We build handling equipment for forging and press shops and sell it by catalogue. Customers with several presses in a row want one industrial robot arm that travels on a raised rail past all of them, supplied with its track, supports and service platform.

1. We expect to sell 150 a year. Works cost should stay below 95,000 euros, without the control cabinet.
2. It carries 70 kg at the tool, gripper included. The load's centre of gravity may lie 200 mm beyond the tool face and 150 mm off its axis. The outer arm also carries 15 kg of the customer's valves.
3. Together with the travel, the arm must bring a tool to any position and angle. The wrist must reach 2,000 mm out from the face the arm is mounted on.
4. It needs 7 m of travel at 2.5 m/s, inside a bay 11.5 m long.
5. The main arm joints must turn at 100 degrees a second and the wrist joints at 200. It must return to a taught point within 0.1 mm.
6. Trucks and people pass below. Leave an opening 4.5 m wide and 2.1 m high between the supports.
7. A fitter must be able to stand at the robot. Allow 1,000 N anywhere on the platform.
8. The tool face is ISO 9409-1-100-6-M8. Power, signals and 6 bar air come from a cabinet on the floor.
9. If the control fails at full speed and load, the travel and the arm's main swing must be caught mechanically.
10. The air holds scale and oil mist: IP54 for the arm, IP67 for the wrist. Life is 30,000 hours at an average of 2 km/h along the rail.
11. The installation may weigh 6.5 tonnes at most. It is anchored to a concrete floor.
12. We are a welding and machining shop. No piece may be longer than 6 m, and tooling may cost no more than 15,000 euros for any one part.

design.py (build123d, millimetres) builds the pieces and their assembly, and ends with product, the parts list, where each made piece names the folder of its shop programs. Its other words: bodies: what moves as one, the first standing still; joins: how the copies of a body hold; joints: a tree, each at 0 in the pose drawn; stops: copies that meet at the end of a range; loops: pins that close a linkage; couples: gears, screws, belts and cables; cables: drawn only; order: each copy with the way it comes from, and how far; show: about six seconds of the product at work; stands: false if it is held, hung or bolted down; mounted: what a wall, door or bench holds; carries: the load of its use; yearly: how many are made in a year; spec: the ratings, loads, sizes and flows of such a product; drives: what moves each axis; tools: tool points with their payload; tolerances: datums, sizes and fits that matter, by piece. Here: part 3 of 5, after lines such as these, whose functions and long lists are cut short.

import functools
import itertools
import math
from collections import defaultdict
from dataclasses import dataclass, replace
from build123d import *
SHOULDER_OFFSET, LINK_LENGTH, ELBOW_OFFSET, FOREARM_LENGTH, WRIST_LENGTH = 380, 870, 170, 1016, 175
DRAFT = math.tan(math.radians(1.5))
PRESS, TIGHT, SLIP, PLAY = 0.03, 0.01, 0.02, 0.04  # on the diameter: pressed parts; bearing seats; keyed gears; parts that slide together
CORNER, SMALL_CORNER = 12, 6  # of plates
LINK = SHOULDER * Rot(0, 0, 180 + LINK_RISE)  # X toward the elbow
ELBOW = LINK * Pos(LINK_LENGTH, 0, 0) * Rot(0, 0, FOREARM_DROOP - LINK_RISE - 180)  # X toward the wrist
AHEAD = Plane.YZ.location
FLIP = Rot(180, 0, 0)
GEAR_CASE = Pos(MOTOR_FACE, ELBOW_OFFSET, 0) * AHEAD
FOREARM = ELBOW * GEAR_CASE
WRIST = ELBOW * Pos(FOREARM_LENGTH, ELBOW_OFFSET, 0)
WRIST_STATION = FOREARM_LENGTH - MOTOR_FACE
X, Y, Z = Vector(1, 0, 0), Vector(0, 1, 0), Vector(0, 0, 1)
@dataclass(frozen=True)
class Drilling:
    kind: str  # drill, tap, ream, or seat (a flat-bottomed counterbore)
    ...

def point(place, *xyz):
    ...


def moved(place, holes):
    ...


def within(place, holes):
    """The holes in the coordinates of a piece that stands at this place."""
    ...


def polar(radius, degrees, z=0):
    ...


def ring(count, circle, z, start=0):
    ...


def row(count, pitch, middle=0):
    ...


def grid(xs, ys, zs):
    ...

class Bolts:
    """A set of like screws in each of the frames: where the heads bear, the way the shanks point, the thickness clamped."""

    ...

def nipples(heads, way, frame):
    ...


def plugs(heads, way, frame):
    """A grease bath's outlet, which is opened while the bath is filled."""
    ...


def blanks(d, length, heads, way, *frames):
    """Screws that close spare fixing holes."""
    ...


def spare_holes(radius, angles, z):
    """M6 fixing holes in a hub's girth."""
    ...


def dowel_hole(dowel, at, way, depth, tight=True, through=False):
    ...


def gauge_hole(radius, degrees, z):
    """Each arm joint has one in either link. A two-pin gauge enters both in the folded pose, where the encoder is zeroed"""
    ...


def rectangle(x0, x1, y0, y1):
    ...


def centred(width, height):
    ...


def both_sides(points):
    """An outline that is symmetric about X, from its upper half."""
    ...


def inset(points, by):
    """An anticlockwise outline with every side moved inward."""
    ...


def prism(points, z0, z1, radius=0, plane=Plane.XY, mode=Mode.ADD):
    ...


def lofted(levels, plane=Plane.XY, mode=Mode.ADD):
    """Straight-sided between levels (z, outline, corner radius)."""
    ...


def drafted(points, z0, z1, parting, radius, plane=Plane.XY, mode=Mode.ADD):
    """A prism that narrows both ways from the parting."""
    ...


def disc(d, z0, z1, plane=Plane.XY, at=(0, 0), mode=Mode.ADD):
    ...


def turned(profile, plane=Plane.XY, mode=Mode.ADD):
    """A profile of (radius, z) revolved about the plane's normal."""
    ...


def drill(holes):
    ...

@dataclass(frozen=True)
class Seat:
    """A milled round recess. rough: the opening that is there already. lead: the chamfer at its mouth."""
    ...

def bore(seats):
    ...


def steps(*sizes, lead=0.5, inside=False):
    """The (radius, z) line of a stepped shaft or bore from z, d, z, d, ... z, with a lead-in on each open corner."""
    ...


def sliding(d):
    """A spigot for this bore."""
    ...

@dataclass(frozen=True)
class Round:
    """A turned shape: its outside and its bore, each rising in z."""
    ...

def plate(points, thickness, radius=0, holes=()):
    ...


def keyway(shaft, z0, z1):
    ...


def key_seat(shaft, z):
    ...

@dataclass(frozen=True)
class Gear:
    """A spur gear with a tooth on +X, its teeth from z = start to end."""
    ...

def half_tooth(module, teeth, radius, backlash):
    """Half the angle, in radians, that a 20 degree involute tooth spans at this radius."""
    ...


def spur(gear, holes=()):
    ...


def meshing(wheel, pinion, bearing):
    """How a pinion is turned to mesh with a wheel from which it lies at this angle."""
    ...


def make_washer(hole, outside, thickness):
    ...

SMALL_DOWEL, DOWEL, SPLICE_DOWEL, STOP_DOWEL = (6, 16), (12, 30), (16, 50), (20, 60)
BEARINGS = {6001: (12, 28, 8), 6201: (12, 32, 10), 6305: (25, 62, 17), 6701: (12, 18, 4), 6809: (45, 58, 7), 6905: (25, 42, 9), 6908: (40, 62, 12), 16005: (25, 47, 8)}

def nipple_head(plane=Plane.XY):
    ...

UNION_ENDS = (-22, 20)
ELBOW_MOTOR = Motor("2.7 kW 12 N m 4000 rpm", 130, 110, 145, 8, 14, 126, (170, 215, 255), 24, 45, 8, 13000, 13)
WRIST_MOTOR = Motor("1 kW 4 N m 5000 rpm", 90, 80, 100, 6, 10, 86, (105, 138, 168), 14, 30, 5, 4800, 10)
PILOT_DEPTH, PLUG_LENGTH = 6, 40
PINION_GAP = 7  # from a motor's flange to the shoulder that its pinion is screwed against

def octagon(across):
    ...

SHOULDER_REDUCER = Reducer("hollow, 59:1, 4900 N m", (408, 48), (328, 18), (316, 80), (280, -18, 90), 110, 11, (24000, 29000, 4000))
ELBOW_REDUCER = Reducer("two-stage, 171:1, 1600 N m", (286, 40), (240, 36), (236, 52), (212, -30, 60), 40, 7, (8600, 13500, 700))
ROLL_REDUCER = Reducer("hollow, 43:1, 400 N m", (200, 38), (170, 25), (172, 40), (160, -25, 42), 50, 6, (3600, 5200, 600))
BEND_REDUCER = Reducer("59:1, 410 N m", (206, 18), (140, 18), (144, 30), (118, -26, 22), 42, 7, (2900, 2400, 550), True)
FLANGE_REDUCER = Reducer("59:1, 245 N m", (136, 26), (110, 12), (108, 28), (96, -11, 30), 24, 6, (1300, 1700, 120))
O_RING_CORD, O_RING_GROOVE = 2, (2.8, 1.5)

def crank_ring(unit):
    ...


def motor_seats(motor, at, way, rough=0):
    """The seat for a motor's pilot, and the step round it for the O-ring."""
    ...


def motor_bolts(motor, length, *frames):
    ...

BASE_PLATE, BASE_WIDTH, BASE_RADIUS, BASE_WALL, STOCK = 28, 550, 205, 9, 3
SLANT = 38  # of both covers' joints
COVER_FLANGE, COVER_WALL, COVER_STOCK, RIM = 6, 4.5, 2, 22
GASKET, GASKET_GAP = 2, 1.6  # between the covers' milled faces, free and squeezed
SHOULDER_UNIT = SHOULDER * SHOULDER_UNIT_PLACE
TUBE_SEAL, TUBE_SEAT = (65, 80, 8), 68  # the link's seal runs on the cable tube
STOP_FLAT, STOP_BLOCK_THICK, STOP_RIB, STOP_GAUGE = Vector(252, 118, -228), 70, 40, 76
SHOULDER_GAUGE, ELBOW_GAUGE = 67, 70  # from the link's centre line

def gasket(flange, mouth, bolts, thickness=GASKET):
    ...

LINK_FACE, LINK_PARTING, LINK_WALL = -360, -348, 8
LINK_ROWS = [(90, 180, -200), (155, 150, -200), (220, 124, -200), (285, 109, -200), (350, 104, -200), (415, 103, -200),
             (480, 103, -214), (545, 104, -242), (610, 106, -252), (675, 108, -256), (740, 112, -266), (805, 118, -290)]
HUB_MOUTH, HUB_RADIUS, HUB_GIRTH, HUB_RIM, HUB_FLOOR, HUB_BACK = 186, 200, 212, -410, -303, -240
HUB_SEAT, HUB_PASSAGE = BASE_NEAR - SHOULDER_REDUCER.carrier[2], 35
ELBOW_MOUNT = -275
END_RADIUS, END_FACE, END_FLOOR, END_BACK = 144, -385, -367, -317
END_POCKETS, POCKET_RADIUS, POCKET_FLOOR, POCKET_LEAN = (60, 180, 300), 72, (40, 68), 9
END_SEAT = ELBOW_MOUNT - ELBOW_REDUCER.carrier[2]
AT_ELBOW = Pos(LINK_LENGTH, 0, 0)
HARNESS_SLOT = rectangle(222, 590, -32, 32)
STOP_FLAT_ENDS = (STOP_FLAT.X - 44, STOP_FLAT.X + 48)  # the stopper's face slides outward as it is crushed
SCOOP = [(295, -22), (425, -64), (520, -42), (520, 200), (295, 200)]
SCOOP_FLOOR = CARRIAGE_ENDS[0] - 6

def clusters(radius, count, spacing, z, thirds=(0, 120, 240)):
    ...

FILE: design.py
HUB_BOLTS = [Bolts(12, 40, HUB_SEAT - HUB_FLOOR - 1, clusters(121, 6, 12, HUB_FLOOR + 1), Z, LINK),
             Bolts(16, 45, HUB_SEAT - HUB_FLOOR - 1, clusters(92, 2, 22, HUB_FLOOR + 1), Z, LINK)]
END_BOLTS = [Bolts(10, 50, END_SEAT - END_FLOOR - 1, clusters(93, 6, 13, END_FLOOR + 1, END_POCKETS), Z, LINK * AT_ELBOW),
             Bolts(12, 50, END_SEAT - END_FLOOR - 1, clusters(71, 2, 19, END_FLOOR + 1, END_POCKETS), Z, LINK * AT_ELBOW)]
HUB_NIPPLE = nipples([polar(52, 120, HUB_FLOOR)], Z, LINK)
END_PLUG = plugs([X * LINK_LENGTH + polar(42, END_POCKETS[2], END_FLOOR)], Z, LINK)
RELIEF = 6  # in the middle of each reducer seat
HARNESS_PLATE, HARNESS_SHEET = centred(205, 130), 2
HARNESS_PLATE_PLACE = Pos(360, 0, LINK_FACE) * FLIP
HARNESS_PLATE_BOLTS = Bolts(6, 10, HARNESS_SHEET, grid(row(2, 170), row(2, 104), [HARNESS_SHEET]), -Z, LINK * HARNESS_PLATE_PLACE)
SLOT_BLANKS = blanks(6, 10, grid([222, 248], row(2, 88), [LINK_FACE]), Z, LINK)
CONDUIT, CONDUIT_BORE, CLAMP_HEIGHT = 42, 36, 56
CLAMP_PLACE = Pos(640, 0, LINK_FACE) * FLIP
CLAMP_BOLTS = Bolts(6, 65, CLAMP_HEIGHT, grid([0], row(2, 60), [CLAMP_HEIGHT]), -Z, LINK * CLAMP_PLACE)
LINK_GREASE_HOLES = HUB_NIPPLE.tapped(HUB_SEAT - RELIEF - HUB_FLOOR) + END_PLUG.tapped(END_SEAT - RELIEF - END_FLOOR)
LINK_BOSSES = grid([270, 460], row(2, 160), [LINK_FACE - 5])  # for the user's hoses
LINK_HOLES = (SLOT_BLANKS.tapped() + [Drilling("tap", p, Z, 6, 6) for p in LINK_BOSSES]
              + moved(AT_ELBOW, [Drilling("tap", polar(POCKET_RADIUS, a, END_FLOOR), Z, 8, 12) for a in row(2, 70, END_POCKETS[0])])
              + spare_holes(HUB_GIRTH - 2, row(5, 17, -94), HUB_BACK - 16) + spare_holes(HUB_RADIUS + 2.5, (*row(2, 10), 90), HUB_RIM + 18)
              + gauge_hole(HUB_GIRTH - 2, SHOULDER_GAUGE, HUB_BACK - 16) + moved(AT_ELBOW, gauge_hole(END_RADIUS - 1, ELBOW_GAUGE, END_BACK - 10))
              + [h for bolts in HUB_BOLTS for h in bolts.clear(sunk=1)] + [h for bolts in END_BOLTS for h in moved(AT_ELBOW, bolts.clear(sunk=1))]
              + moved(HARNESS_PLATE_PLACE, HARNESS_PLATE_BOLTS.tapped(LINK_WALL)) + moved(CLAMP_PLACE, CLAMP_BOLTS.tapped(LINK_WALL)))
LINK_SEATS = [Seat(Z * (HUB_SEAT + 6), -Z, SHOULDER_REDUCER.carrier[0], 6, 136, 0.5),
              Seat(Vector(LINK_LENGTH, 0, END_SEAT + 5), -Z, ELBOW_REDUCER.carrier[0], 5, 104, 0.5),
              Seat(Z * (HUB_SEAT - RELIEF), -Z, *TUBE_SEAL[1:], 2 * HUB_PASSAGE, 0.5)]


def link_shaft(rows, wall=0):
    """A smooth box girder through the rows or, with a wall, the room in it."""
    sections = []
    for x, half, back in rows:
        narrow = half - 2 * DRAFT * (back - LINK_FACE)
        corners = inset([(-half, LINK_FACE), (half, LINK_FACE), (narrow, back), (-narrow, back)], wall)
        with BuildSketch(Plane.YZ.offset(x)) as section:
            Polygon(*corners, align=None)
            fillet(section.vertices().group_by(Axis.Y)[-1], 26 - wall)
            fillet(section.vertices().group_by(Axis.Y)[0], LINK_PARTING - LINK_FACE - wall)
        sections.append(section.sketch)
    loft(sections)


def scoop(wall=0):
    lofted([(SCOOP_FLOOR - wall, inset(SCOOP, -wall), 20), (-190, inset(SCOOP, -wall - 20), 40)], mode=Mode.SUBTRACT)


@functools.cache
def link_body():
    """The outside as cast, with stock in the two reducer seats."""
    at_elbow = Plane(AT_ELBOW)
    with BuildPart() as part:
        link_shaft(LINK_ROWS)
        scoop()
        drafted(rectangle(160, LINK_LENGTH, -HUB_GIRTH, HUB_GIRTH), HUB_RIM, -190, LINK_PARTING, 0, mode=Mode.INTERSECT)
        flat = STOP_FLAT.Y + (STOP_FLAT.Z - LINK_PARTING) * DRAFT
        drafted(rectangle(*STOP_FLAT_ENDS, -flat, flat), LINK_PARTING - 4, LINK_ROWS[0][2] + 2, LINK_PARTING, 12)  # the stoppers' flats
        turned([(0, HUB_RIM), (HUB_RADIUS - 6, HUB_RIM), (HUB_RADIUS - 2, HUB_RIM + 4), (HUB_GIRTH - 0.2, LINK_PARTING - 10),
                (HUB_GIRTH, LINK_PARTING), (HUB_GIRTH - 2, HUB_BACK), (0, HUB_BACK)])
        # The elbow end: a raised plateau that runs out toward the shoulder
        levels = []
        for z, less, tail in ((END_FACE, 7, 715), (END_FACE + 6, 1, 706), (LINK_PARTING, 0, 672), (END_BACK, 1, 674)):
            with BuildSketch(Plane.XY.offset(z)) as level:
                with BuildLine():
                    arc = [Vector(LINK_LENGTH, 0) + polar(END_RADIUS - less, a) for a in (-104, 0, 104)]
                    half = arc[2].Y - (arc[2].X - tail) * math.tan(math.radians(14))
                    ThreePointArc(*arc)
                    Polyline(arc[2], (tail, half), (tail, -half), arc[0])
                make_face()
            levels.append(level.sketch)
        loft(levels, ruled=True)
        # Room for the two reducers
        turned([(0, HUB_SEAT - RELIEF), (68, HUB_SEAT - RELIEF), (70, HUB_SEAT + STOCK), (136, HUB_SEAT + STOCK), (137, HUB_SEAT + 6), (190, HUB_SEAT + 6),
                (198, HUB_BACK - 1), (206, HUB_BACK - 1), (208, -180), (0, -180)], mode=Mode.SUBTRACT)
        turned([(0, END_SEAT - RELIEF), (52, END_SEAT - RELIEF), (54, END_SEAT + STOCK), (102, END_SEAT + STOCK), (103, END_SEAT + 5), (126, END_SEAT + 5),
                (128, END_BACK - 1), (149, END_BACK - 1), (152, ELBOW_MOUNT - 5), (178, ELBOW_MOUNT - 5), (180, -230), (0, -230)], at_elbow, Mode.SUBTRACT)
        # Three oval pockets for the screws, with ribs between them
        for angle in END_POCKETS:
            ovals = []
            for z, lean in ((END_FLOOR, 0), (END_FACE, POCKET_LEAN)):
                with BuildSketch(Plane(AT_ELBOW * Rot(0, 0, angle) * Pos(POCKET_RADIUS, 0, z))) as oval:
                    Ellipse(*[half + lean for half in POCKET_FLOOR])
                ovals.append(oval.sketch)
            loft(ovals, ruled=True, mode=Mode.SUBTRACT)
        for boss in LINK_BOSSES:
            turned([(0, 0), (8, 0), (11, 7), (0, 7)], Plane(Pos(boss)))
    return part.part


@functools.cache
def link_room():
    """What the core leaves: the girder's hollow, the harness slot, and the ribbed pocket of the shoulder hub."""
    with BuildPart() as pocket:
        turned([(0, HUB_RIM), (HUB_MOUTH, HUB_RIM), (198, LINK_PARTING), (196, HUB_FLOOR - 30), (186, HUB_FLOOR - 10), (166, HUB_FLOOR), (0, HUB_FLOOR)])
        for angle in (60, 180, 300):
            rib = [(45, HUB_FLOOR), (204, HUB_FLOOR), (204, HUB_RIM + 6), (190, HUB_RIM + 6), (120, HUB_FLOOR - 42)]
            prism(rib, -8, 8, plane=Plane(Rot(0, 0, angle) * Plane.XZ.location), mode=Mode.SUBTRACT)
        turned([(0, HUB_FLOOR), (HUB_PASSAGE + 5, HUB_FLOOR), (HUB_PASSAGE, HUB_FLOOR + 4), (HUB_PASSAGE, HUB_SEAT - RELIEF), (0, HUB_SEAT - RELIEF)])
    with BuildPart() as part:
        link_shaft(LINK_ROWS[1:-1], LINK_WALL)
        scoop(LINK_WALL)
        disc(2 * HUB_GIRTH + 8, HUB_RIM, -180, mode=Mode.SUBTRACT)
        disc(2 * END_RADIUS + 88, HUB_RIM, -180, at=(LINK_LENGTH, 0), mode=Mode.SUBTRACT)
        prism(HARNESS_SLOT, LINK_FACE - 1, LINK_FACE + 20, 10)
        prism(rectangle(-28, 28, LINK_FACE - 12, HUB_FLOOR - 14), 150, 240, 10, Plane.YZ)
        add(pocket.part)
    return part.part


def make_lower_link():
    with BuildPart() as part:
        add(link_body())
        add(link_room(), mode=Mode.SUBTRACT)
        bore(LINK_SEATS)
        drill(LINK_HOLES + LINK_GREASE_HOLES)
    return part.part


def make_shaft_seal(shaft, seat, width):
    """DIN 3760 A, open toward the grease at +Z; its lip is drawn as it is before the shaft spreads it."""
    r, outside = shaft / 2, seat / 2
    with BuildPart() as part:
        turned([(r + 1, 0), (outside, 0), (outside, width), (outside - 2, width), (outside - 2, 2), (r + 3, 2), (r + 3, width - 1), (r + 1, width - 1), (r - 0.4, width - 3)])
    return part.part


def make_harness_plate():
    return plate(HARNESS_PLATE, HARNESS_SHEET, SMALL_CORNER, HARNESS_PLATE_BOLTS.clear())


def make_conduit_clamp():
    """A pipe clamp to DIN 3015."""
    with BuildPart() as part:
        prism(centred(30, 76), 0, CLAMP_HEIGHT, 6)
        disc(CONDUIT, -15, 15, Plane.YZ, (0, CLAMP_HEIGHT / 2), Mode.SUBTRACT)
        drill(CLAMP_BOLTS.clear())
    return part.part


SHOULDER_CARRIER_HOLES = within(SHOULDER_UNIT, moved(LINK, [h for bolts in HUB_BOLTS for h in bolts.tapped()]))

# ================================================================ elbow
ELBOW_UNIT_PLACE = Pos(0, 0, ELBOW_MOUNT) * FLIP
ELBOW_UNIT = ELBOW * ELBOW_UNIT_PLACE
ELBOW_CASE_BOLTS = Bolts(10, 50, 29, ring(16, 262, 29, 11.25), -Z, ELBOW_UNIT)
ELBOW_CARRIER_HOLES = within(ELBOW_UNIT, moved(LINK * AT_ELBOW, [h for bolts in END_BOLTS for h in bolts.tapped()]))
# The elbow motor hangs on a flange behind its reducer
MOTOR_FLANGE_SIZE, MOTOR_FLANGE_BORE, MOTOR_FLANGE_THICK = 238, 100, 20
MOTOR_FLANGE = Round(steps(0, MOTOR_FLANGE_SIZE, MOTOR_FLANGE_THICK, sliding(ELBOW_REDUCER.carrier[0] + 2), MOTOR_FLANGE_THICK + 4),
                     steps(0, ELBOW_MOTOR.pilot + 2 * O_RING_GROOVE[0], O_RING_GROOVE[1], ELBOW_MOTOR.pilot, PILOT_DEPTH, MOTOR_FLANGE_BORE,
                           MOTOR_FLANGE_THICK + 4, lead=0.3, inside=True))
ELBOW_MOTOR_PLACE = Pos(0, 0, -ELBOW_REDUCER.spigot[1] - MOTOR_FLANGE_THICK) * Rot(0, 0, 171)  # square to the side cover's opening, through which it is changed
ELBOW_DRIVE = ELBOW_UNIT * ELBOW_MOTOR_PLACE
ELBOW_MOTOR_BOLTS = motor_bolts(ELBOW_MOTOR, 30, ELBOW_DRIVE)
MOTOR_FLANGE_BOLTS = Bolts(6, 30, MOTOR_FLANGE_THICK, ring(8, 226, 0, 22.5), Z, ELBOW_DRIVE)
# Grease enters on the motor's side, by a long nipple through the housing's wall, crosses the reducer along its three cranks,
# and leaves by the plug in the link
NIPPLE_SHANK, NIPPLE_WASHER, NIPPLE_PORT = (10, 52), (10, 18, 2.5), polar(MOTOR_FLANGE_SIZE / 2, 270, 8)
ELBOW_NIPPLE = Bolts(8, 8, 0, [NIPPLE_PORT], Y, ELBOW_DRIVE, piece="Long grease nipple")
NIPPLE_SEAT = ELBOW_DRIVE * Plane(NIPPLE_PORT - Y * NIPPLE_SHANK[1], z_dir=Y).location
MOTOR_FLANGE_HOLES = (MOTOR_FLANGE_BOLTS.clear() + ELBOW_MOTOR_BOLTS.tapped(MOTOR_FLANGE_THICK + 4)
                      + [Drilling("drill", NIPPLE_PORT, Y, 6, (MOTOR_FLANGE_SIZE - MOTOR_FLANGE_BORE) / 2, True), *ELBOW_NIPPLE.tapped()])
CRANK_WAYS = [Drilling("drill", p, Z, 14, ELBOW_REDUCER.carrier[2] - ELBOW_REDUCER.carrier[1], True) for p in ring(3, 76, ELBOW_REDUCER.carrier[1])]
ELBOW_CASE_HOLES = ELBOW_CASE_BOLTS.clear(sunk=11) + moved(ELBOW_MOTOR_PLACE, MOTOR_FLANGE_BOLTS.tapped())


def make_elbow_motor_flange():
    with BuildPart() as part:
        turned(MOTOR_FLANGE.profile())
        drill(MOTOR_FLANGE_HOLES)
    return part.part


def make_long_nipple():
    """DIN 71412 A, M8 x 1.25, on an extension."""
    d, length = NIPPLE_SHANK
    with BuildPart() as part:
        turned(Round(steps(-ELBOW_NIPPLE.length, ELBOW_NIPPLE.d, 0, d, length, NIPPLE_WASHER[1], length + 2, lead=0.3)).profile())
        nipple_head(Plane.XY.offset(length + 2))
    return part.part

def make_elbow_input():
    """The reducer's crankshaft, in the motor's frame."""
    with BuildPart() as part:
        turned(Round(steps(8, ELBOW_REDUCER.bore, 95)).profile())
        turned(crank_ring(ELBOW_REDUCER), Plane(ELBOW_MOTOR_PLACE.inverse()))
        disc(ELBOW_MOTOR.shaft, 8, ELBOW_MOTOR.shaft_length + 2, mode=Mode.SUBTRACT)
        keyway(ELBOW_MOTOR.shaft, 8, ELBOW_MOTOR.shaft_length)
    return part.part


# Wrist drive: three motors round the forearm's axis, z from their flanges
WRIST_MODULE, WRIST_CENTRES, CASE_FLOOR, CASE_FRONT, CASE_RADIUS, CASE_BORE = 1.5, 66, 16, 108, 117, 196
FLANGE_GEAR_Z, BEND_GEAR_Z, ROLL_GEAR_Z, ROLL_BEARING_Z = 22, 40, 68, 103
FLANGE_GEAR = Gear(WRIST_MODULE, 52, 0, 16, steps(0, 12 + SLIP, 16, inside=True), 12)
# Bend and roll gear are pressed on. Each holds the rear bearing of the shaft inside it, whose outer ring floats:
# that takes up the shafts' length tolerances (0.8 in all) and the forearm's warming (0.3)
FLOAT = 2
BEND_POCKET, ROLL_POCKET = BEARINGS[6201][2] + FLOAT, BEARINGS[16005][2] + FLOAT
BEND_GEAR = Gear(WRIST_MODULE, 57, 0, 26, steps(0, BEARINGS[6201][1] + SLIP, BEND_POCKET, 25 - PRESS, 26, inside=True), 25)
ROLL_GEAR = Gear(WRIST_MODULE, 62, 0, 26, steps(0, BEARINGS[16005][1] + SLIP, ROLL_POCKET, 40 - PRESS, 26, inside=True), 40)


def wrist_pinion(wheel, z, tip=0):
    """tip: the station that a long pinion runs on to, in a bearing of the forearm's root."""
    end = z + wheel.end - PINION_GAP
    teeth, length = round(2 * WRIST_CENTRES / WRIST_MODULE) - wheel.teeth, max(end, tip - PINION_GAP)
    return Gear(WRIST_MODULE, teeth, end - 18, end, steps(0, WRIST_MOTOR.shaft + SLIP, length, inside=True), WRIST_MOTOR.shaft, 26, length - end)


ROLL_PINION, BEND_PINION = (wrist_pinion(*pair, ROLL_BEARING_Z + 8) for pair in ((ROLL_GEAR, ROLL_GEAR_Z), (BEND_GEAR, BEND_GEAR_Z)))
FLANGE_PINION = wrist_pinion(FLANGE_GEAR, FLANGE_GEAR_Z)
WRIST_PAIRS = [(ROLL_GEAR, ROLL_PINION, 0), (BEND_GEAR, BEND_PINION, 120), (FLANGE_GEAR, FLANGE_PINION, 240)]
WRIST_MOTOR_PLACES = [Pos(polar(WRIST_CENTRES, bearing)) * Rot(0, 0, plugs) for (*_, bearing), plugs in zip(WRIST_PAIRS, (-90, 90, -90))]
WRIST_MOTORS = [FOREARM * place for place in WRIST_MOTOR_PLACES]
WRIST_ROTORS = [FOREARM * Pos(polar(WRIST_CENTRES, pair[2])) * meshing(*pair) for pair in WRIST_PAIRS]
WRIST_MOTOR_BOLTS = motor_bolts(WRIST_MOTOR, 20, *WRIST_MOTORS)
PINION_ENDS = [rotor * Pos(0, 0, PINION_GAP + pinion.length) for rotor, (_, pinion, _) in zip(WRIST_ROTORS, WRIST_PAIRS)]
WRIST_PINION_BOLTS = [Bolts(5, length, 1.5, [Z * 1.5], -Z, end) for end, length in zip(PINION_ENDS, (90, 90, 20))]
PINION_BEARINGS = [place.position + Z * ROLL_BEARING_Z for place in WRIST_MOTOR_PLACES[:2]]

# Elbow housing
ELBOW_HALF, ELBOW_WALL, ELBOW_BARREL, ELBOW_BOX, ELBOW_FRONT = 186, 9, 172, 215, 165
ELBOW_JOINT = Plane((-175, 66, 0), x_dir=polar(1, SLANT), z_dir=polar(1, SLANT + 90))
ELBOW_FLANGE = rectangle(8, 372, -ELBOW_HALF + 2, ELBOW_HALF - 2)
ELBOW_MOUTH = rectangle(30, 356, -ELBOW_HALF + RIM + 2, ELBOW_HALF - RIM - 2)
MOTOR_BOX, SIDE_RIM = [(-160, -64), (-105, -102), (118, -65.5), (118, 60), (10, 120), (-70, 120), (-160, 50)], 16
ELBOW_COVER_PLACE = ELBOW_JOINT.offset(GASKET_GAP).location
ELBOW_COVER = ELBOW * ELBOW_COVER_PLACE
ELBOW_COVER_HEADS = [Vector(x, y, COVER_FLANGE) for x, y in both_sides([(17, 55), *[(x, ELBOW_HALF - 11) for x in (24, 130, 235, 335)], (364, 60)])]
ELBOW_COVER_BOLTS = Bolts(6, 20, COVER_FLANGE + GASKET_GAP, ELBOW_COVER_HEADS, -Z, ELBOW_COVER)
SIDE_COVER, SIDE_SHEET, SIDE_MOUTH = ELBOW * Pos(0, 0, ELBOW_BOX + GASKET_GAP), 3, inset(MOTOR_BOX, SIDE_RIM)
SIDE_CORNERS = [Vector(*p, SIDE_SHEET) for p in inset(MOTOR_BOX, SIDE_RIM / 2)]
SIDE_COVER_BOLTS = Bolts(5, 12, SIDE_SHEET + GASKET_GAP, [*SIDE_CORNERS, (SIDE_CORNERS[1] + SIDE_CORNERS[2]) / 2], -Z, SIDE_COVER)
HOOD = ELBOW * Pos(117, 220, -ELBOW_HALF) * FLIP * Rot(0, 0, 20)
HOOD_HEIGHT, HOOD_SKIN, HOOD_END, GLAND_END, HOOD_HOLE = 50, 3, 75, 110, 56
LUG, LUG_POCKET, LUG_TOP = rectangle(100, 158, 100, 156), rectangle(117, 145, 117, 143), -232  # a seat for the user's valves
HOOD_BOLTS = Bolts(5, 16, 7, grid([-20, 22], row(2, 68), [7]), -Z, HOOD)
TOOL_SOCKET, AIR_OUTLET = (ELBOW * Plane((134, -10, 0), x_dir=Y, z_dir=(1, 0, DRAFT)).location * Pos(0, along, 0) for along in (110, 70))
TOOL_SOCKET_BOLTS = Bolts(3, 8, 3, grid(row(2, 28), row(2, 28), [3]), -Z, TOOL_SOCKET)
OUTLET_UNION = Bolts(14, -UNION_ENDS[0], 0, [Vector()], -Z, AIR_OUTLET, piece="Air union")
CASE_FITTINGS = [fitting([polar(CASE_RADIUS, a, 66)], polar(-1, a), FOREARM) for fitting, a in ((nipples, 90), (plugs, 180))]
FOREARM_FLANGE = 18
FOREARM_BOLTS = Bolts(8, 35, FOREARM_FLANGE, ring(16, 215, CASE_FRONT + FOREARM_FLANGE, 11.25), -Z, FOREARM)
FOREARM_DOWEL = polar(108, 180, CASE_FRONT)  # keeps the pinions' bearings in line with their motors
ELBOW_SEATS = [Seat(Z * ELBOW_MOUNT, Z, ELBOW_REDUCER.spigot[0], 66, 234, 0.5),
               Seat(point(ELBOW.inverse() * HOOD, 0, 0, 0), Z, HOOD_HOLE, ELBOW_WALL + 1, lead=1)]
CASE_SEATS = [Seat(point(GEAR_CASE, 0, 0, CASE_FRONT), -X, CASE_BORE + 2, 12, CASE_BORE - 4, 0.5)]
MOTOR_SEATS = [seat for place in WRIST_MOTOR_PLACES for seat in motor_seats(WRIST_MOTOR, (GEAR_CASE * place).position, X)]
PINION_WAYS = [Seat(point(GEAR_CASE * place, 0, 0, PILOT_DEPTH), X, 60, CASE_FLOOR - PILOT_DEPTH + 1) for place in WRIST_MOTOR_PLACES]
GATE_SPOT = Seat(Vector(ELBOW_JOINT.origin.X, -35, 0), X, 40, 0.8)  # where the runner is milled off
MOTOR_WALL, WRIST_PAD = both_sides([(-82, 108), (18, 108), (117, 51)]), WRIST_MOTOR.square + 6
MOTOR_BAND = rectangle(-84, 30, -110, 110)  # faced for the two lower motors; the upper one has a pocket
ELBOW_HOLES = (moved(ELBOW_UNIT_PLACE, ELBOW_CASE_BOLTS.tapped()) + moved(ELBOW_COVER_PLACE, ELBOW_COVER_BOLTS.tapped())
               + [Drilling("tap", p, Z, 6, 6) for p in ring(18, 308, ELBOW_MOUNT, 18)] + spare_holes(ELBOW_BARREL - 7.5, (75, 88), ELBOW_MOUNT + 20)
               + within(ELBOW, moved(LINK * AT_ELBOW, gauge_hole(ELBOW_BARREL - 8, ELBOW_GAUGE, ELBOW_MOUNT + 20)))
               + moved(GEAR_CASE, FOREARM_BOLTS.tapped() + [dowel_hole(SMALL_DOWEL, FOREARM_DOWEL, -Z, 10)] + [h for n in CASE_FITTINGS for h in n.tapped(22)]
                       + [Drilling("seat", Z * CASE_FLOOR, -Z, 20, 3)]  # room for the flange shaft's end screw
                       + [h for place in WRIST_MOTOR_PLACES for h in moved(place, WRIST_MOTOR_BOLTS.tapped())])
               + within(ELBOW, moved(SIDE_COVER, SIDE_COVER_BOLTS.tapped()) + moved(HOOD, HOOD_BOLTS.tapped()) + moved(AIR_OUTLET, OUTLET_UNION.tapped(ELBOW_WALL))
                        + moved(NIPPLE_SEAT, [Drilling("drill", Z * 2, Z, NIPPLE_SHANK[0] + 2, 30, True)])
                        + moved(TOOL_SOCKET, TOOL_SOCKET_BOLTS.tapped(ELBOW_WALL) + [Drilling("drill", Vector(), -Z, 25, ELBOW_WALL, True)])))


def elbow_outline(beyond=0):
    """Seen along J3, up to the cover's joint or so far beyond it."""
    joint = ELBOW_JOINT.offset(beyond)
    rear, top = ELBOW_JOINT.origin.X, 300
    low = joint.origin + joint.x_dir * ((rear - joint.origin.X) / joint.x_dir.X)
    high = joint.origin + joint.x_dir * ((top - joint.origin.Y) / joint.x_dir.Y)
    return [(rear, low.Y), (rear, -75), (-110, -110), (134, -70), (134, 30), (ELBOW_FRONT, 48), (ELBOW_FRONT, top), (high.X, top)]


@functools.cache
def elbow_body(stock=0):
    """The outside, with stock on the faces that are milled."""
    with BuildPart() as part:
        drafted(elbow_outline(9), -ELBOW_HALF, ELBOW_HALF, 0, 14)
        lofted([(ELBOW_HALF, inset(MOTOR_BOX, -1.2), 10), (ELBOW_BOX, MOTOR_BOX, 10)])
        if stock:
            prism(MOTOR_BOX, ELBOW_BOX, ELBOW_BOX + stock, 10)
        turned([(0, ELBOW_MOUNT - stock), (ELBOW_BARREL - 8, ELBOW_MOUNT - stock), (ELBOW_BARREL - 7, ELBOW_MOUNT + 36), (ELBOW_BARREL - 3, ELBOW_MOUNT + 40),
                (ELBOW_BARREL - 1, -ELBOW_HALF + 10), (ELBOW_BARREL + 2, -2), (ELBOW_BARREL + 2, 2), (60, 70), (0, 70)])
        split(bisect_by=ELBOW_JOINT.offset(stock), keep=Keep.BOTTOM)
        lofted([(LUG_TOP, inset(LUG, 5), 10), (-ELBOW_HALF, LUG, 12)])
        disc(2 * CASE_RADIUS, 0, CASE_FRONT + stock, Plane(GEAR_CASE))
    return part.part


@functools.cache
def elbow_room():
    """The motors' room, open under both covers and toward the reducer."""
    with BuildPart() as part:
        drafted(inset(elbow_outline(), ELBOW_WALL), ELBOW_WALL - ELBOW_HALF, ELBOW_HALF - ELBOW_WALL, 0, 10)
        turned([(0, ELBOW_MOUNT + 40), (140, ELBOW_MOUNT + 40), (ELBOW_BARREL - 12, ELBOW_MOUNT + 58), (ELBOW_BARREL - 8, -4), (55, 61), (0, 61)])
        split(bisect_by=ELBOW_JOINT.offset(-RIM), keep=Keep.BOTTOM)
        prism(LUG_POCKET, LUG_TOP + ELBOW_WALL, ELBOW_WALL + 1 - ELBOW_HALF, 8)
        prism(ELBOW_MOUTH, -RIM - 1, 10, 10, ELBOW_JOINT)
        prism(SIDE_MOUTH, ELBOW_HALF - ELBOW_WALL - 1, ELBOW_BOX + STOCK, 10)
        disc(ELBOW_SEATS[0].rough, ELBOW_MOUNT - STOCK, ELBOW_MOUNT + 41)
        prism(MOTOR_WALL, -STOCK, CASE_FLOOR + 4, 6, Plane(GEAR_CASE), Mode.SUBTRACT)
        disc(CASE_BORE + 2 * ELBOW_WALL, 2, CASE_FRONT, Plane(GEAR_CASE), mode=Mode.SUBTRACT)
    return part.part


def gear_room(beyond=0):
    r = CASE_SEATS[0].rough / 2
    with BuildPart() as part:
        turned([(0, CASE_FLOOR), (r, CASE_FLOOR), (r + 2.5, CASE_FLOOR + 3), (r + 2.5, CASE_FRONT - 11), (r, CASE_FRONT - 8),
                (r, CASE_FRONT + beyond), (0, CASE_FRONT + beyond)], Plane(GEAR_CASE))
    return part.part


def make_elbow_housing():
    with BuildPart() as part:
        add(elbow_body())
        add([elbow_room(), gear_room()], mode=Mode.SUBTRACT)
        prism(MOTOR_BAND, -2 * STOCK, 0, plane=Plane(GEAR_CASE), mode=Mode.SUBTRACT)
        prism(centred(WRIST_PAD, WRIST_PAD), -40, 0, 10, Plane(GEAR_CASE * WRIST_MOTOR_PLACES[0]), Mode.SUBTRACT)
        bore(ELBOW_SEATS + CASE_SEATS + MOTOR_SEATS + PINION_WAYS + [GATE_SPOT])
        drill(ELBOW_HOLES)
    return part.part


# The faceted cover: height over the joint, from and to along it, half width
ELBOW_FACETS = [(COVER_FLANGE, 26, 357, 168), (78, 158, 274, 165), (110, 220, 234, 146)]


def elbow_hood(wall=0, stock=0):
    """The cover's hood or, with a wall, the room in it."""
    levels = [(z, rectangle(x0 + 2.1 * wall, x1 - 1.6 * wall, wall - half, half - wall), 0) for z, x0, x1, half in ELBOW_FACETS[:2]]
    z, x0, x1, half = ELBOW_FACETS[2]
    with BuildPart() as part:
        lofted([(-stock, inset(levels[0][1], -0.3), 0), *levels, (z - 1.2 * wall, rectangle(x0, x1, 0.3 * wall - half, half - 0.3 * wall), 0)])
    return part.part


def elbow_cover_casting(stock=0):
    with BuildPart() as part:
        drafted(ELBOW_FLANGE, -stock, COVER_FLANGE, -stock, 8)
        add(elbow_hood())
        add(elbow_hood(COVER_WALL, stock), mode=Mode.SUBTRACT)
    return part.part


def make_elbow_cover():
    with BuildPart() as part:
        add(elbow_cover_casting())
        drill(ELBOW_COVER_BOLTS.clear())
    return part.part


def make_elbow_gasket():
    return gasket(ELBOW_FLANGE, ELBOW_MOUTH, ELBOW_COVER_BOLTS)


def make_elbow_side_cover():
    return plate(MOTOR_BOX, SIDE_SHEET, CORNER, SIDE_COVER_BOLTS.clear())


def make_side_gasket():
    return gasket(MOTOR_BOX, SIDE_MOUTH, SIDE_COVER_BOLTS)


def make_tool_socket():
    """An M23 flange receptacle with its keyed plug."""
    with BuildPart() as part:
        turned(Round(steps(-24, 23, 14, 27, 34, 22, 55)).profile())
        prism(centred(35, 35), 0, 3, 3)
        drill(TOOL_SOCKET_BOLTS.clear())
    return part.part


def make_conduit_elbow():
    """A flanged elbow. It and its gland are split, and close round the harness; the halves are drawn as one."""
    shell = rectangle(-HOOD_HOLE / 2 - HOOD_SKIN, HOOD_END, -26, 26)
    with BuildPart() as part:
        prism(shell, 0, HOOD_HEIGHT, 8)
        prism(rectangle(-34, 40, -41, 41), 0, HOOD_BOLTS.grip, 6)
        prism(inset(shell, HOOD_SKIN), HOOD_SKIN, HOOD_HEIGHT - HOOD_SKIN, 5, mode=Mode.SUBTRACT)
        prism(rectangle(-HOOD_HOLE / 2, 34, -22, 22), 0, HOOD_SKIN, 12, mode=Mode.SUBTRACT)
        disc(CONDUIT_BORE, HOOD_END - 10, HOOD_END, Plane.YZ, (0, HOOD_HEIGHT / 2), Mode.SUBTRACT)
        drill(HOOD_BOLTS.clear())
    return part.part


def make_conduit_gland():
    shape = Round(steps(HOOD_END, CONDUIT, HOOD_END + 7, 49, GLAND_END, lead=1.5), steps(HOOD_END, CONDUIT_BORE, GLAND_END, inside=True))
    with BuildPart() as part:
        turned(shape.profile(), Plane(Pos(0, 0, HOOD_HEIGHT / 2) * AHEAD))
    return part.part


def make_roll_gear():
    return spur(ROLL_GEAR)


def make_bend_gear():
    return spur(BEND_GEAR)


def make_flange_gear():
    return spur(FLANGE_GEAR)


def make_roll_pinion():
    return spur(ROLL_PINION)


def make_bend_pinion():
    return spur(BEND_PINION)


def make_flange_pinion():
    return spur(FLANGE_PINION)


# ================================================================ forearm
FOREARM_END = WRIST_STATION - 315
ROLL_UNIT_PLACE = Pos(0, 0, FOREARM_END)
ROLL_UNIT = FOREARM * ROLL_UNIT_PLACE
ROLL_CASE_BOLTS, ROLL_GAUGE = Bolts(6, 45, 31, ring(16, 186, 31), -Z, ROLL_UNIT), 124
FOREARM_ROOT, FOREARM_WALL, FACING = CASE_FRONT + FOREARM_FLANGE, 9, 3.6
# Radius and station: the root's cove, the tube, and the flare toward the roll reducer
FOREARM_COVE = [(96, FOREARM_ROOT + FACING), (79, 143), (71.5, 176), (69, 206), (68, 240)]
FOREARM_FLARE = [(66, 460), (71, 510), (85, 546), (100, FOREARM_END - 26)]
# A wall with a shaft seal closes the gear case at the root, and a web with another the roll reducer's bath
ROOT_WALL, ROOT_SEAL, FOREARM_WEB, WEB_SEAL = 128, (44, 58, 7), (FOREARM_END - 53, FOREARM_END - 41), (ROLL_REDUCER.bore, 68, 8)
FOREARM_SEATS = [Seat(Z * ROLL_BEARING_Z, Z, BEARINGS[6908][1] - TIGHT, BEARINGS[6908][2], 52, 0.5),
                 Seat(Z * FOREARM_END, -Z, ROLL_REDUCER.spigot[0], 27, 150, 0.5)]
SEAL_SEATS = [Seat(Z * (ROLL_BEARING_Z + BEARINGS[6908][2]), Z, *ROOT_SEAL[1:], FOREARM_SEATS[0].rough, 0.5), Seat(Z * FOREARM_WEB[1], -Z, *WEB_SEAL[1:], 60, 0.5)]
WEB_FACE = Seat(Z * (FOREARM_WEB[1] + 4), -Z, 80, 4, SEAL_SEATS[1].rough, 0.5)
PINION_SEATS = [Seat(p, Z, BEARINGS[6905][1] - TIGHT, BEARINGS[6905][2], 0, 0.5) for p in PINION_BEARINGS]
PINION_RECESSES = [Seat(p + Z * BEARINGS[6905][2], Z, 36, 7) for p in PINION_BEARINGS]
# A plate on the root shuts in the outer rings of its three bearings, whose seats loosen when the aluminium is warm
RETAINER, RETAINER_SHEET = octagon(180), 3
RETAINER_PLACE = Pos(0, 0, ROLL_BEARING_Z - RETAINER_SHEET)
RETAINER_BOLTS = Bolts(5, 12, RETAINER_SHEET, [polar(62, a) for a in (*row(2, 70), *row(2, 70, 120), 240)], Z, FOREARM * RETAINER_PLACE)
RETAINER_HOLES = RETAINER_BOLTS.clear() + within(RETAINER_PLACE, [Drilling("drill", s.at, -Z, round(s.d) - 5, RETAINER_SHEET, True) for s in (FOREARM_SEATS[0], *PINION_SEATS)])
ROLL_FITTINGS = [fitting([polar(98, a, FOREARM_WEB[1] + 6)], polar(-1, a), FOREARM) for fitting, a in ((nipples, 180), (plugs, 0))]
FOREARM_HOLES = (FOREARM_BOLTS.clear() + moved(ROLL_UNIT_PLACE, ROLL_CASE_BOLTS.tapped()) + [h for fitting in ROLL_FITTINGS for h in fitting.tapped(24)]
                 + gauge_hole(FOREARM_FLARE[-1][0], ROLL_GAUGE, FOREARM_END - 12) + [dowel_hole(SMALL_DOWEL, FOREARM_DOWEL, Z, 10, False)]
                 + moved(RETAINER_PLACE, RETAINER_BOLTS.tapped()))
LOAD_BOSSES, BOSS_TOP = (270, 420), 79  # for the 15 kg that the forearm may carry
FOREARM_BOSS_HOLES = [Drilling("tap", Vector(BOSS_TOP, 0, z), -X, 8, 10) for z in LOAD_BOSSES]


def bolt_face(rim, root, z, as_cast):
    """The side of a flange that the screws' heads bear on: cast as a cone, and turned flat."""
    return [(rim, z + FACING / 3)] if as_cast else [(rim, z), (root, z)]


def forearm_tube(wall, first, last):
    """The flowing part of the outside or the inside, closed by the corners first and last."""
    cove, flare = ([(r - wall, z) for r, z in line] for line in (FOREARM_COVE, FOREARM_FLARE))
    if wall:
        cove, flare = cove[1:], [*flare[:2], (flare[1][0] + 6, FOREARM_WEB[0])]
    with BuildSketch(Plane.XZ) as half:
        with BuildLine():
            Spline(*cove)
            Line(cove[-1], flare[0])
            Spline(*flare)
            Polyline(flare[-1], *last, (0, last[-1][1]), (0, first[0][1]), *first, cove[0])
        make_face()
    revolve(half.sketch, Axis.Z)


def forearm_body(stock=0):
    spigot = sliding(CASE_SEATS[0].d) / 2 + stock
    root = [(spigot, ROLL_BEARING_Z - stock), (spigot, CASE_FRONT - stock), (CASE_RADIUS, CASE_FRONT - stock),
            *bolt_face(CASE_RADIUS, FOREARM_COVE[0][0], FOREARM_ROOT, stock)]
    with BuildPart() as part:
        forearm_tube(0, root, [(FOREARM_FLARE[-1][0], FOREARM_END + stock)])
        for z in LOAD_BOSSES:
            turned([(0, 60), (20, 60), (13, BOSS_TOP), (0, BOSS_TOP)], Plane(Pos(0, 0, z) * AHEAD))
        for fitting in ROLL_FITTINGS:
            turned([(0, 0), (9, 0), (14, 22), (0, 22)], Plane(fitting.heads[0], z_dir=fitting.way))
    return part.part


def forearm_room(beyond=0):
    rear, front = (seat.rough / 2 for seat in FOREARM_SEATS)
    with BuildPart() as part:
        forearm_tube(FOREARM_WALL, [(rear, ROLL_BEARING_Z - beyond), (rear, ROOT_WALL), (64, ROOT_WALL)],
                     [(WEB_FACE.rough / 2, FOREARM_WEB[0]), (WEB_FACE.rough / 2, FOREARM_WEB[1] + 2), (front, FOREARM_WEB[1]), (front, FOREARM_END + beyond)])
    return part.part


def make_forearm():
    with BuildPart() as part:
        add(forearm_body())
        add(forearm_room(), mode=Mode.SUBTRACT)
        bore(FOREARM_SEATS + SEAL_SEATS + [WEB_FACE] + PINION_SEATS + PINION_RECESSES)
        drill(FOREARM_HOLES + FOREARM_BOSS_HOLES)
    return part.part


def make_bearing_plate():
    return plate(RETAINER, RETAINER_SHEET, CORNER, RETAINER_HOLES)


# Three shafts, one inside the other, and their keys
MITRE_MODULE, MITRE_FACE, SHIM = 2, 8, 1


@dataclass(frozen=True)
class Mitre:
    """Its faces are measured from the cones' apex."""
    teeth: int
    bore: int
    hub: float
    front: float
    back: float


LARGE_MITRE, SMALL_MITRE = Mitre(28, 25, 40, 24.5, 58), Mitre(20, 12, 22, 16, 31)
STUB_END, STUB_KEY = SMALL_MITRE.front + 0.5, (SMALL_MITRE.front + SMALL_MITRE.back) / 2  # of a shaft in a small mitre gear
# A 6001 stands behind each small mitre gear. The flange shaft's is in the front of the large one: 350 N at rated torque, and 890 of its 2360 N at peak
STUB_BEARING = (SMALL_MITRE.back + SHIM, SMALL_MITRE.back + SHIM + BEARINGS[6001][2])
ROLL_SLEEVE_Z, NECK_BEARING_Z, NOSE_BEARING_Z = FOREARM_WEB[0] + 1, WRIST_STATION - LARGE_MITRE.back - BEARINGS[6305][2], WRIST_STATION - STUB_BEARING[1]
TUBE_END, HUB_KEY = NOSE_BEARING_Z - 1, LARGE_MITRE.back - 10
SHAFT_MITRE_PLACE = Pos(0, 0, WRIST_STATION) * FLIP
# The roll shaft is tube 45 x 6. It leaves 3 round the bend shaft, of which the two tubes' bow and the bore's run-out may take 2.5
ROLL_TUBE, BEND_TUBE = (45, 33), (27, 17)  # outside and bore
ROLL_SHAFT = Round(steps(ROLL_GEAR_Z + ROLL_POCKET, ROLL_GEAR.shaft + TIGHT, SEAL_SEATS[0].at.Z, ROOT_SEAL[0] - TIGHT, ROOT_WALL + 2, ROLL_TUBE[0],
                         ROLL_SLEEVE_Z, ROLL_GEAR.shaft - PLAY, FOREARM_END), [(ROLL_TUBE[1] / 2, z) for z in (ROLL_GEAR_Z + ROLL_POCKET, FOREARM_END)])
BEND_SHAFT = Round(steps(BEND_GEAR_Z + BEND_POCKET, BEND_GEAR.shaft + TIGHT, ROLL_GEAR_Z + BEARINGS[16005][2], BEND_TUBE[0], NECK_BEARING_Z, LARGE_MITRE.bore + TIGHT, TUBE_END),
                   [(BEND_TUBE[1] / 2, z) for z in (BEND_GEAR_Z + BEND_POCKET, TUBE_END)])
# The flange shaft is a tie rod through its gears, four inner rings and four distance tubes. The front washer seats on its end;
# the rear one stands off it, and clamps the stack. Only the nose bearing locates the shaft, between a shoulder and a snap ring
DRAW_GAP, NOSE_RING = 1.5, (25, 28.8, 1.2)
STACK = (BEND_GEAR_Z + BEARINGS[6201][2], NOSE_BEARING_Z)
FLANGE_SHAFT = Round(steps(FLANGE_GEAR_Z + DRAW_GAP, 12 + TIGHT, STACK[0], 12 - TIGHT, STACK[1], 12 + TIGHT, WRIST_STATION - SMALL_MITRE.front, lead=0.4))
# Two sealed bearings, floating in reamed lengths of the bend shaft, keep its whirling speed over 8,000 rpm; it runs at 2,300.
# They pass its ends, which the pressed gears narrow by 0.03. Between them its bow may take 0.6 of the 1 round the distance tubes
DISTANCE_TUBE, STEADY_SEAT = (12.2, 15, (STACK[1] - STACK[0] - 2 * BEARINGS[6701][2]) / 4), 210
DISTANCE_TUBE_Z = (STACK[0], sum(STACK) / 2 - DISTANCE_TUBE[2], sum(STACK) / 2, STACK[1] - DISTANCE_TUBE[2])
STEADIES = [FOREARM * Pos(0, 0, z + DISTANCE_TUBE[2]) for z in DISTANCE_TUBE_Z[::2]]
BEND_SHAFT_HOLES = [Drilling("ream", Z * z, way, BEARINGS[6701][1] + PLAY, STEADY_SEAT) for (_, z), way in zip(BEND_SHAFT.inner, (Z, -Z))]
FLANGE_SHAFT_END = Pos(0, 0, FLANGE_GEAR_Z) * FLIP
FLANGE_GEAR_BOLT = Bolts(4, 10, 1 + DRAW_GAP, [Z], -Z, FOREARM * FLANGE_SHAFT_END)
ROLL_KEYS, BEND_KEYS = (ROLL_GEAR_Z + 17, FOREARM_END - 17), (BEND_GEAR_Z + 18.5, WRIST_STATION - HUB_KEY)
FLANGE_KEYS = (FLANGE_GEAR_Z + 8.5, WRIST_STATION - STUB_KEY)


def keyed_shaft(shape, size, keys, holes=()):
    with BuildPart() as part:
        turned(shape.profile())
        for z in keys:
            key_seat(size, z)
        drill(holes)
    return part.part


def make_roll_shaft():
    return keyed_shaft(ROLL_SHAFT, ROLL_GEAR.shaft, ROLL_KEYS)


def make_bend_shaft():
    return keyed_shaft(BEND_SHAFT, 25, BEND_KEYS, BEND_SHAFT_HOLES)


def make_flange_shaft():
    return keyed_shaft(FLANGE_SHAFT, 12, FLANGE_KEYS, FLANGE_SHAFT_HOLES)


def make_distance_tube():
    with BuildPart() as part:
        turned(rectangle(DISTANCE_TUBE[0] / 2, DISTANCE_TUBE[1] / 2, 0, DISTANCE_TUBE[2]))
    return part.part


def make_nose_ring():
    """A plain snap ring for a bore of 28."""
    with BuildPart() as part:
        add(make_washer(*NOSE_RING))
        prism(rectangle(0, NOSE_RING[1], -4, 4), 0, NOSE_RING[2], mode=Mode.SUBTRACT)
    return part.part


def make_roll_input():
    """The reducer's hollow crankshaft."""
    start = ROLL_SLEEVE_Z - FOREARM_END
    with BuildPart() as part:
        turned(Round(steps(start, ROLL_REDUCER.bore, 36), steps(start, ROLL_GEAR.shaft, 2, ROLL_TUBE[1], 36, inside=True)).profile())
        turned(crank_ring(ROLL_REDUCER))
        keyway(ROLL_GEAR.shaft, start, 0)
    return part.part


@functools.cache
def make_mitre_gear(mitre):
    """A stock straight mitre gear, bored, keyed and topped to order: the apex at the origin, the hub toward +Z, a tooth and the keyway on +X."""
    m, root2, teeth = MITRE_MODULE, math.sqrt(2), mitre.teeth
    cone = m * teeth / root2
    toe = 1 - MITRE_FACE / cone

    def heel(height):
        return (cone + height) / root2, (cone - height) / root2

    flank = []
    for height in (-1.25 * m, -0.6 * m, 0, 0.55 * m, 1.1 * m):
        span = math.degrees(half_tooth(m, teeth * root2, cone + height, 0.1 * m)) * root2
        flank.append((*heel(height), 180 / teeth - span))
    gap = [polar(r, side * a, z) for side in (1, -1) for r, z, a in flank[::side]]
    tip, under = heel(m), heel(-1.8 * m)
    with BuildPart() as part:
        turned([(0, mitre.front), (toe * under[0], mitre.front), (toe * tip[0], toe * tip[1]), tip, under, (mitre.hub / 2, under[1]), (mitre.hub / 2, mitre.back), (0, mitre.back)])
        disc(m * teeth + 1, 0, mitre.back, mode=Mode.INTERSECT)
        cutter = Solid.make_loft([Wire.make_polygon([p * f for p in gap]) for f in (toe - 0.05, 1.05)], True)
        with PolarLocations(0, teeth, 180 / teeth):
            add(cutter, mode=Mode.SUBTRACT)
        disc(mitre.bore + TIGHT + (SLIP if mitre == SMALL_MITRE else -PRESS), 0, mitre.back, mode=Mode.SUBTRACT)
        keyway(mitre.bore, 0, mitre.back)
        if mitre == LARGE_MITRE:
            bore([Seat(Z * mitre.front, Z, BEARINGS[6001][1] - TIGHT, STUB_BEARING[1] - mitre.front, lead=0.5)])
            disc(NOSE_RING[1], STUB_BEARING[0] - NOSE_RING[2] - PLAY, STUB_BEARING[0], mode=Mode.SUBTRACT)
    return part.part


# ================================================================ wrist: X toward the flange, Z along J5
ADAPTER_PLACE, ADAPTER_THICK, WRIST_RIM, WRIST_PILOT = Pos(0, 0, ROLL_REDUCER.carrier[2]), 18, 98, 152
ADAPTER_FRAME = ROLL_UNIT * ADAPTER_PLACE
NECK_SLEEVE, SLEEVE_SEAT = (54, 60, 182), ADAPTER_THICK - 2.1  # a tube from the adapter holds the neck bearing against the mitre gears' thrust
ADAPTER = Round(steps(-1.5, 2 * WRIST_RIM, ADAPTER_THICK, sliding(WRIST_PILOT), ADAPTER_THICK + 4),
                steps(-1.5, ROLL_REDUCER.carrier[0], 0, NECK_SLEEVE[0], SLEEVE_SEAT, NECK_SLEEVE[1] + 0.4, ADAPTER_THICK + 4, lead=0.3, inside=True))
ADAPTER_BOLTS = Bolts(8, 25, ADAPTER_THICK - 5, ring(12, 126, ADAPTER_THICK - 5), -Z, ADAPTER_FRAME)
WRIST_BACK = FOREARM_END + ROLL_REDUCER.carrier[2] + ADAPTER_THICK - WRIST_STATION
WRIST_FLANGE, NECK_RADIUS, HEAD_RADIUS, HEAD_NEAR, HEAD_FAR = 14, 39, 52, -44, 48
NECK_FLARE = [(82, WRIST_BACK + WRIST_FLANGE + FACING), (79, -205), (72, -168), (58, -141), (43, -121), (NECK_RADIUS, -104)]
WRIST_BOLTS = Bolts(8, 30, WRIST_FLANGE, ring(12, 180, ADAPTER_THICK + WRIST_FLANGE, 15), -Z, ADAPTER_FRAME)
ADAPTER_HOLES = ADAPTER_BOLTS.clear(sunk=9) + WRIST_BOLTS.tapped(ADAPTER_THICK + 1.5) + gauge_hole(WRIST_RIM, ROLL_GAUGE, ADAPTER_THICK / 2)
ROLL_CARRIER_HOLES = moved(ADAPTER_PLACE, ADAPTER_BOLTS.tapped())
RING_FACE, RING_RADIUS, CHEEK_FACE, CHEEK_HALF, NOSE_FACE, NOSE_RADIUS = 74, 105, -74, 50, 124, 69
SWING_STOCK = 4
BEND_UNIT_PLACE, FLANGE_UNIT_PLACE = Pos(0, 0, RING_FACE), Pos(NOSE_FACE, 0, 0) * AHEAD
BEND_UNIT, FLANGE_UNIT = WRIST * BEND_UNIT_PLACE, WRIST * FLANGE_UNIT_PLACE
BEND_CASE_BOLTS = Bolts(6, 30, 18, ring(14, 188, 18), -Z, BEND_UNIT)
BEND_CARRIER_BOLTS = Bolts(8, 55, 40, [polar(42, side + a, 14) for side in (90, 270) for a in row(5, 30)], -Z, BEND_UNIT)
FLANGE_CASE_BOLTS = Bolts(5, 30, 20, [polar(61.5, corner + a, 20) for corner in range(45, 360, 90) for a in row(3, 14)], -Z, FLANGE_UNIT)
HEAD_PLUG = plugs([Y * -HEAD_RADIUS], Y, WRIST)
NECK_PLUG = blanks(10, 16, [Vector(-200, 84, 0)], -Y, WRIST)  # drains the neck
BEND_GAUGE, FLANGE_GAUGE = 270, 195
WRIST_BODY_HOLES = (within(WRIST, moved(ADAPTER_FRAME, WRIST_BOLTS.clear())) + moved(BEND_UNIT_PLACE, BEND_CARRIER_BOLTS.tapped()) + HEAD_PLUG.tapped(27)
                    + NECK_PLUG.tapped(18) + gauge_hole(HEAD_RADIUS, BEND_GAUGE, -20))
NECK_SEAT_X, HEAD_BORE, HEAD_CORE, HEAD_SEAL = NECK_BEARING_Z - WRIST_STATION, 64, 52, (45, 58, 7)
WRIST_BODY_SEATS = [Seat(X * WRIST_BACK, X, WRIST_PILOT, 5, 142, 0.5),
                    Seat(X * (NECK_SEAT_X - 3), X, BEARINGS[6305][1] - TIGHT, BEARINGS[6305][2] + 3, 54, 0.5),
                    Seat(X * -LARGE_MITRE.back, X, 58, LARGE_MITRE.back - 18, 54, 0.3),
                    Seat(Z * HEAD_FAR, -Z, HEAD_BORE, 34, HEAD_CORE, 0.5),
                    Seat(Z * HEAD_NEAR, Z, BEARINGS[6809][1] - TIGHT, HEAD_SEAL[2] + BEARINGS[6809][2], HEAD_CORE, 0.5)]


def make_wrist_adapter():
    with BuildPart() as part:
        turned(ADAPTER.profile())
        drill(ADAPTER_HOLES)
    return part.part


def make_neck_sleeve():
    with BuildPart() as part:
        turned(rectangle(NECK_SLEEVE[0] / 2, NECK_SLEEVE[1] / 2, 0, NECK_SLEEVE[2]))
    return part.part


def wrist_body_outside(stock=0):
    front = [(x, r) for r, x in bolt_face(WRIST_RIM, NECK_FLARE[0][0], WRIST_BACK + WRIST_FLANGE, stock)]
    with BuildPart() as part:
        with BuildSketch(Plane.XY):
            with BuildLine():
                flare = [(x, r) for r, x in NECK_FLARE]
                Spline(*flare)
                back = WRIST_BACK - stock
                Polyline(flare[-1], (-20, NECK_RADIUS), (-20, 0), (back, 0), (back, WRIST_RIM), *front, flare[0])
            make_face()
        revolve(axis=Axis.X)
        disc(2 * HEAD_RADIUS, HEAD_NEAR - stock, HEAD_FAR + stock)
        turned([(0, 0), (10, 0), (13, 12), (0, 12)], Plane(NECK_PLUG.heads[0], z_dir=NECK_PLUG.way))
    return part.part


def wrist_body_room(beyond=5):
    mouth, seat = WRIST_BODY_SEATS[0].rough / 2, WRIST_BODY_SEATS[1]
    bell = [(mouth, WRIST_BACK - beyond), (mouth, -215), (63, -170), (49, -143), (33, -124), (33, seat.at.X)]
    with BuildPart() as part:
        turned([(0, WRIST_BACK - beyond), *bell, (seat.rough / 2, seat.at.X), (seat.rough / 2, -10), (0, -10)], Plane.YZ)
        disc(HEAD_CORE, HEAD_NEAR - beyond, HEAD_FAR + beyond)
    return part.part


def make_wrist_body():
    with BuildPart() as part:
        add(wrist_body_outside())
        add(wrist_body_room(), mode=Mode.SUBTRACT)
        bore(WRIST_BODY_SEATS)
        drill(WRIST_BODY_HOLES)
    return part.part


# The flange's drive crosses J5 on two like cartridges, joined by a pair of spur gears
CROSS_GEAR = Gear(WRIST_MODULE, 56, 2, 15, steps(0, 12 + SLIP, 15, inside=True), 12, 40)
CROSS_CENTRES = CROSS_GEAR.module * CROSS_GEAR.teeth
CARTRIDGE_PLACES = [Pos(x, 0, 0) * FLIP for x in (0, CROSS_CENTRES)]
CARTRIDGES = [WRIST * place for place in CARTRIDGE_PLACES]
CARTRIDGE_START, CARTRIDGE_COLLAR, CARTRIDGE_END, CARTRIDGE_PILOT, CROSS_GEAR_Z = 29, 64, 69, 47, 73
CARTRIDGE = Round(steps(CARTRIDGE_START, 45 + TIGHT, -HEAD_NEAR, CARTRIDGE_PILOT - PLAY, CARTRIDGE_COLLAR, 68, CARTRIDGE_END, lead=0.3),
                  steps(CARTRIDGE_START, 28 - TIGHT, STUB_BEARING[1], 25, CARTRIDGE_END - 8, 28 - TIGHT, CARTRIDGE_END, lead=0.3, inside=True))
CARTRIDGE_BOLTS = Bolts(4, 12, CARTRIDGE_END - CARTRIDGE_COLLAR, ring(4, 57, CARTRIDGE_END, 45), -Z, *CARTRIDGES)
CROSS_END = CROSS_GEAR_Z + CROSS_GEAR.end
CROSS_SHAFT = Round(steps(STUB_END, 12 + TIGHT, STUB_BEARING[1], 15, CARTRIDGE_END - 8, 12 + TIGHT, CROSS_END - 0.5, lead=0.3))
CROSS_KEYS, CROSS_BEARINGS = (STUB_KEY, CROSS_GEAR_Z + CROSS_GEAR.end / 2), (STUB_BEARING[0], CARTRIDGE_END - 8)
# Each shaft is turned so that its teeth stand in its neighbour's gaps
CROSS_TURNS = [180 / SMALL_MITRE.teeth, 180 / CROSS_GEAR.teeth - 180 / SMALL_MITRE.teeth]
CROSS_SHAFTS = [cartridge * Rot(0, 0, turn) for cartridge, turn in zip(CARTRIDGES, CROSS_TURNS)]
CROSS_GEAR_BOLTS = Bolts(4, 8, 1.5, [Z * (CROSS_END + 1)], -Z, *CROSS_SHAFTS)
BEND_INPUT = WRIST * Rot(0, 0, 180 / LARGE_MITRE.teeth)

FLANGE_INPUT = WRIST * Pos(CROSS_CENTRES, 0, 0) * AHEAD * Rot(0, 0, 180 / SMALL_MITRE.teeth - CROSS_TURNS[1])
# An end screw draws each small mitre gear against its shim; each large one is pressed on, up to the shoulder that takes its thrust
LARGE_MITRES, SMALL_MITRES = [FOREARM * SHAFT_MITRE_PLACE, BEND_INPUT], [FOREARM * SHAFT_MITRE_PLACE, *CROSS_SHAFTS, FLANGE_INPUT]
MITRE_BOLTS = Bolts(4, 8, 1.5, [Z * (SMALL_MITRE.front - 1)], Z, *SMALL_MITRES)
FLANGE_SHAFT_HOLES = moved(FLANGE_SHAFT_END, FLANGE_GEAR_BOLT.tapped()) + moved(SHAFT_MITRE_PLACE, [Drilling("tap", Z * SMALL_MITRE.front, Z, MITRE_BOLTS.d, 9)])
CROSS_SHAFT_HOLES = CROSS_GEAR_BOLTS.tapped() + MITRE_BOLTS.tapped()

GEAR_COVER = WRIST * Pos(0, 0, CHEEK_FACE) * FLIP
GEAR_COVER_OUTLINE = rectangle(-CHEEK_HALF, CROSS_CENTRES + CHEEK_HALF, -CHEEK_HALF, CHEEK_HALF)
GEAR_COVER_HEIGHT, GEAR_COVER_CORNER, GEAR_COVER_EDGE = 23, 14, 2
SEAM_X, SEAM_WIDTH, SEAM_DEPTH = 28, 2, 0.8
GEAR_COVER_BOLTS = Bolts(5, 35, GEAR_COVER_HEIGHT, grid(row(3, 82, CROSS_CENTRES / 2), row(2, 80), [GEAR_COVER_HEIGHT]), -Z, GEAR_COVER)
GEAR_COVER_SEATS = [Seat(X * x, Z, 91, 20) for x in (0, CROSS_CENTRES)]
# The cross gears and the flange reducer each have a bath with an inlet and an outlet
COVER_PORTS = grid(row(2, 30, CROSS_CENTRES / 2), [CHEEK_HALF], [10])
COVER_FITTINGS = [nipples(COVER_PORTS[:1], -Y, GEAR_COVER), blanks(6, 10, COVER_PORTS[1:], -Y, GEAR_COVER)]  # the screw's head keeps it off the gears
GEAR_COVER_HOLES = GEAR_COVER_BOLTS.clear() + [h for fitting in COVER_FITTINGS for h in fitting.tapped(18)]
NOSE_FITTINGS = [fitting([polar(NOSE_RADIUS, a, -18)], polar(-1, a), FLANGE_UNIT) for fitting, a in ((nipples, 160), (plugs, 20))]
NOSE_HOLES = [h for f in NOSE_FITTINGS for h in (Drilling("drill", f.heads[0], f.way, 5, NOSE_RADIUS - 22, True), *f.tapped())]
SWING_SEATS = [Seat(Z * RING_FACE, -Z, BEND_REDUCER.spigot[0], RING_FACE - HEAD_FAR + 2, 0, 0.5),
               Seat(X * (NOSE_FACE + 2), -X, 140, 2, 0, above=10),
               Seat(X * NOSE_FACE, -X, FLANGE_REDUCER.spigot[0], 14, 0, 0.5),
               Seat(X * (NOSE_FACE - 14), -X, 48, 18)]
for x in (0, CROSS_CENTRES):
    SWING_SEATS += [Seat(Vector(x, 0, CHEEK_FACE), Z, 70, -CHEEK_FACE - CARTRIDGE_COLLAR), Seat(Vector(x, 0, -CARTRIDGE_COLLAR), Z, CARTRIDGE_PILOT, 54 if x else 20, 0, 0.5)]
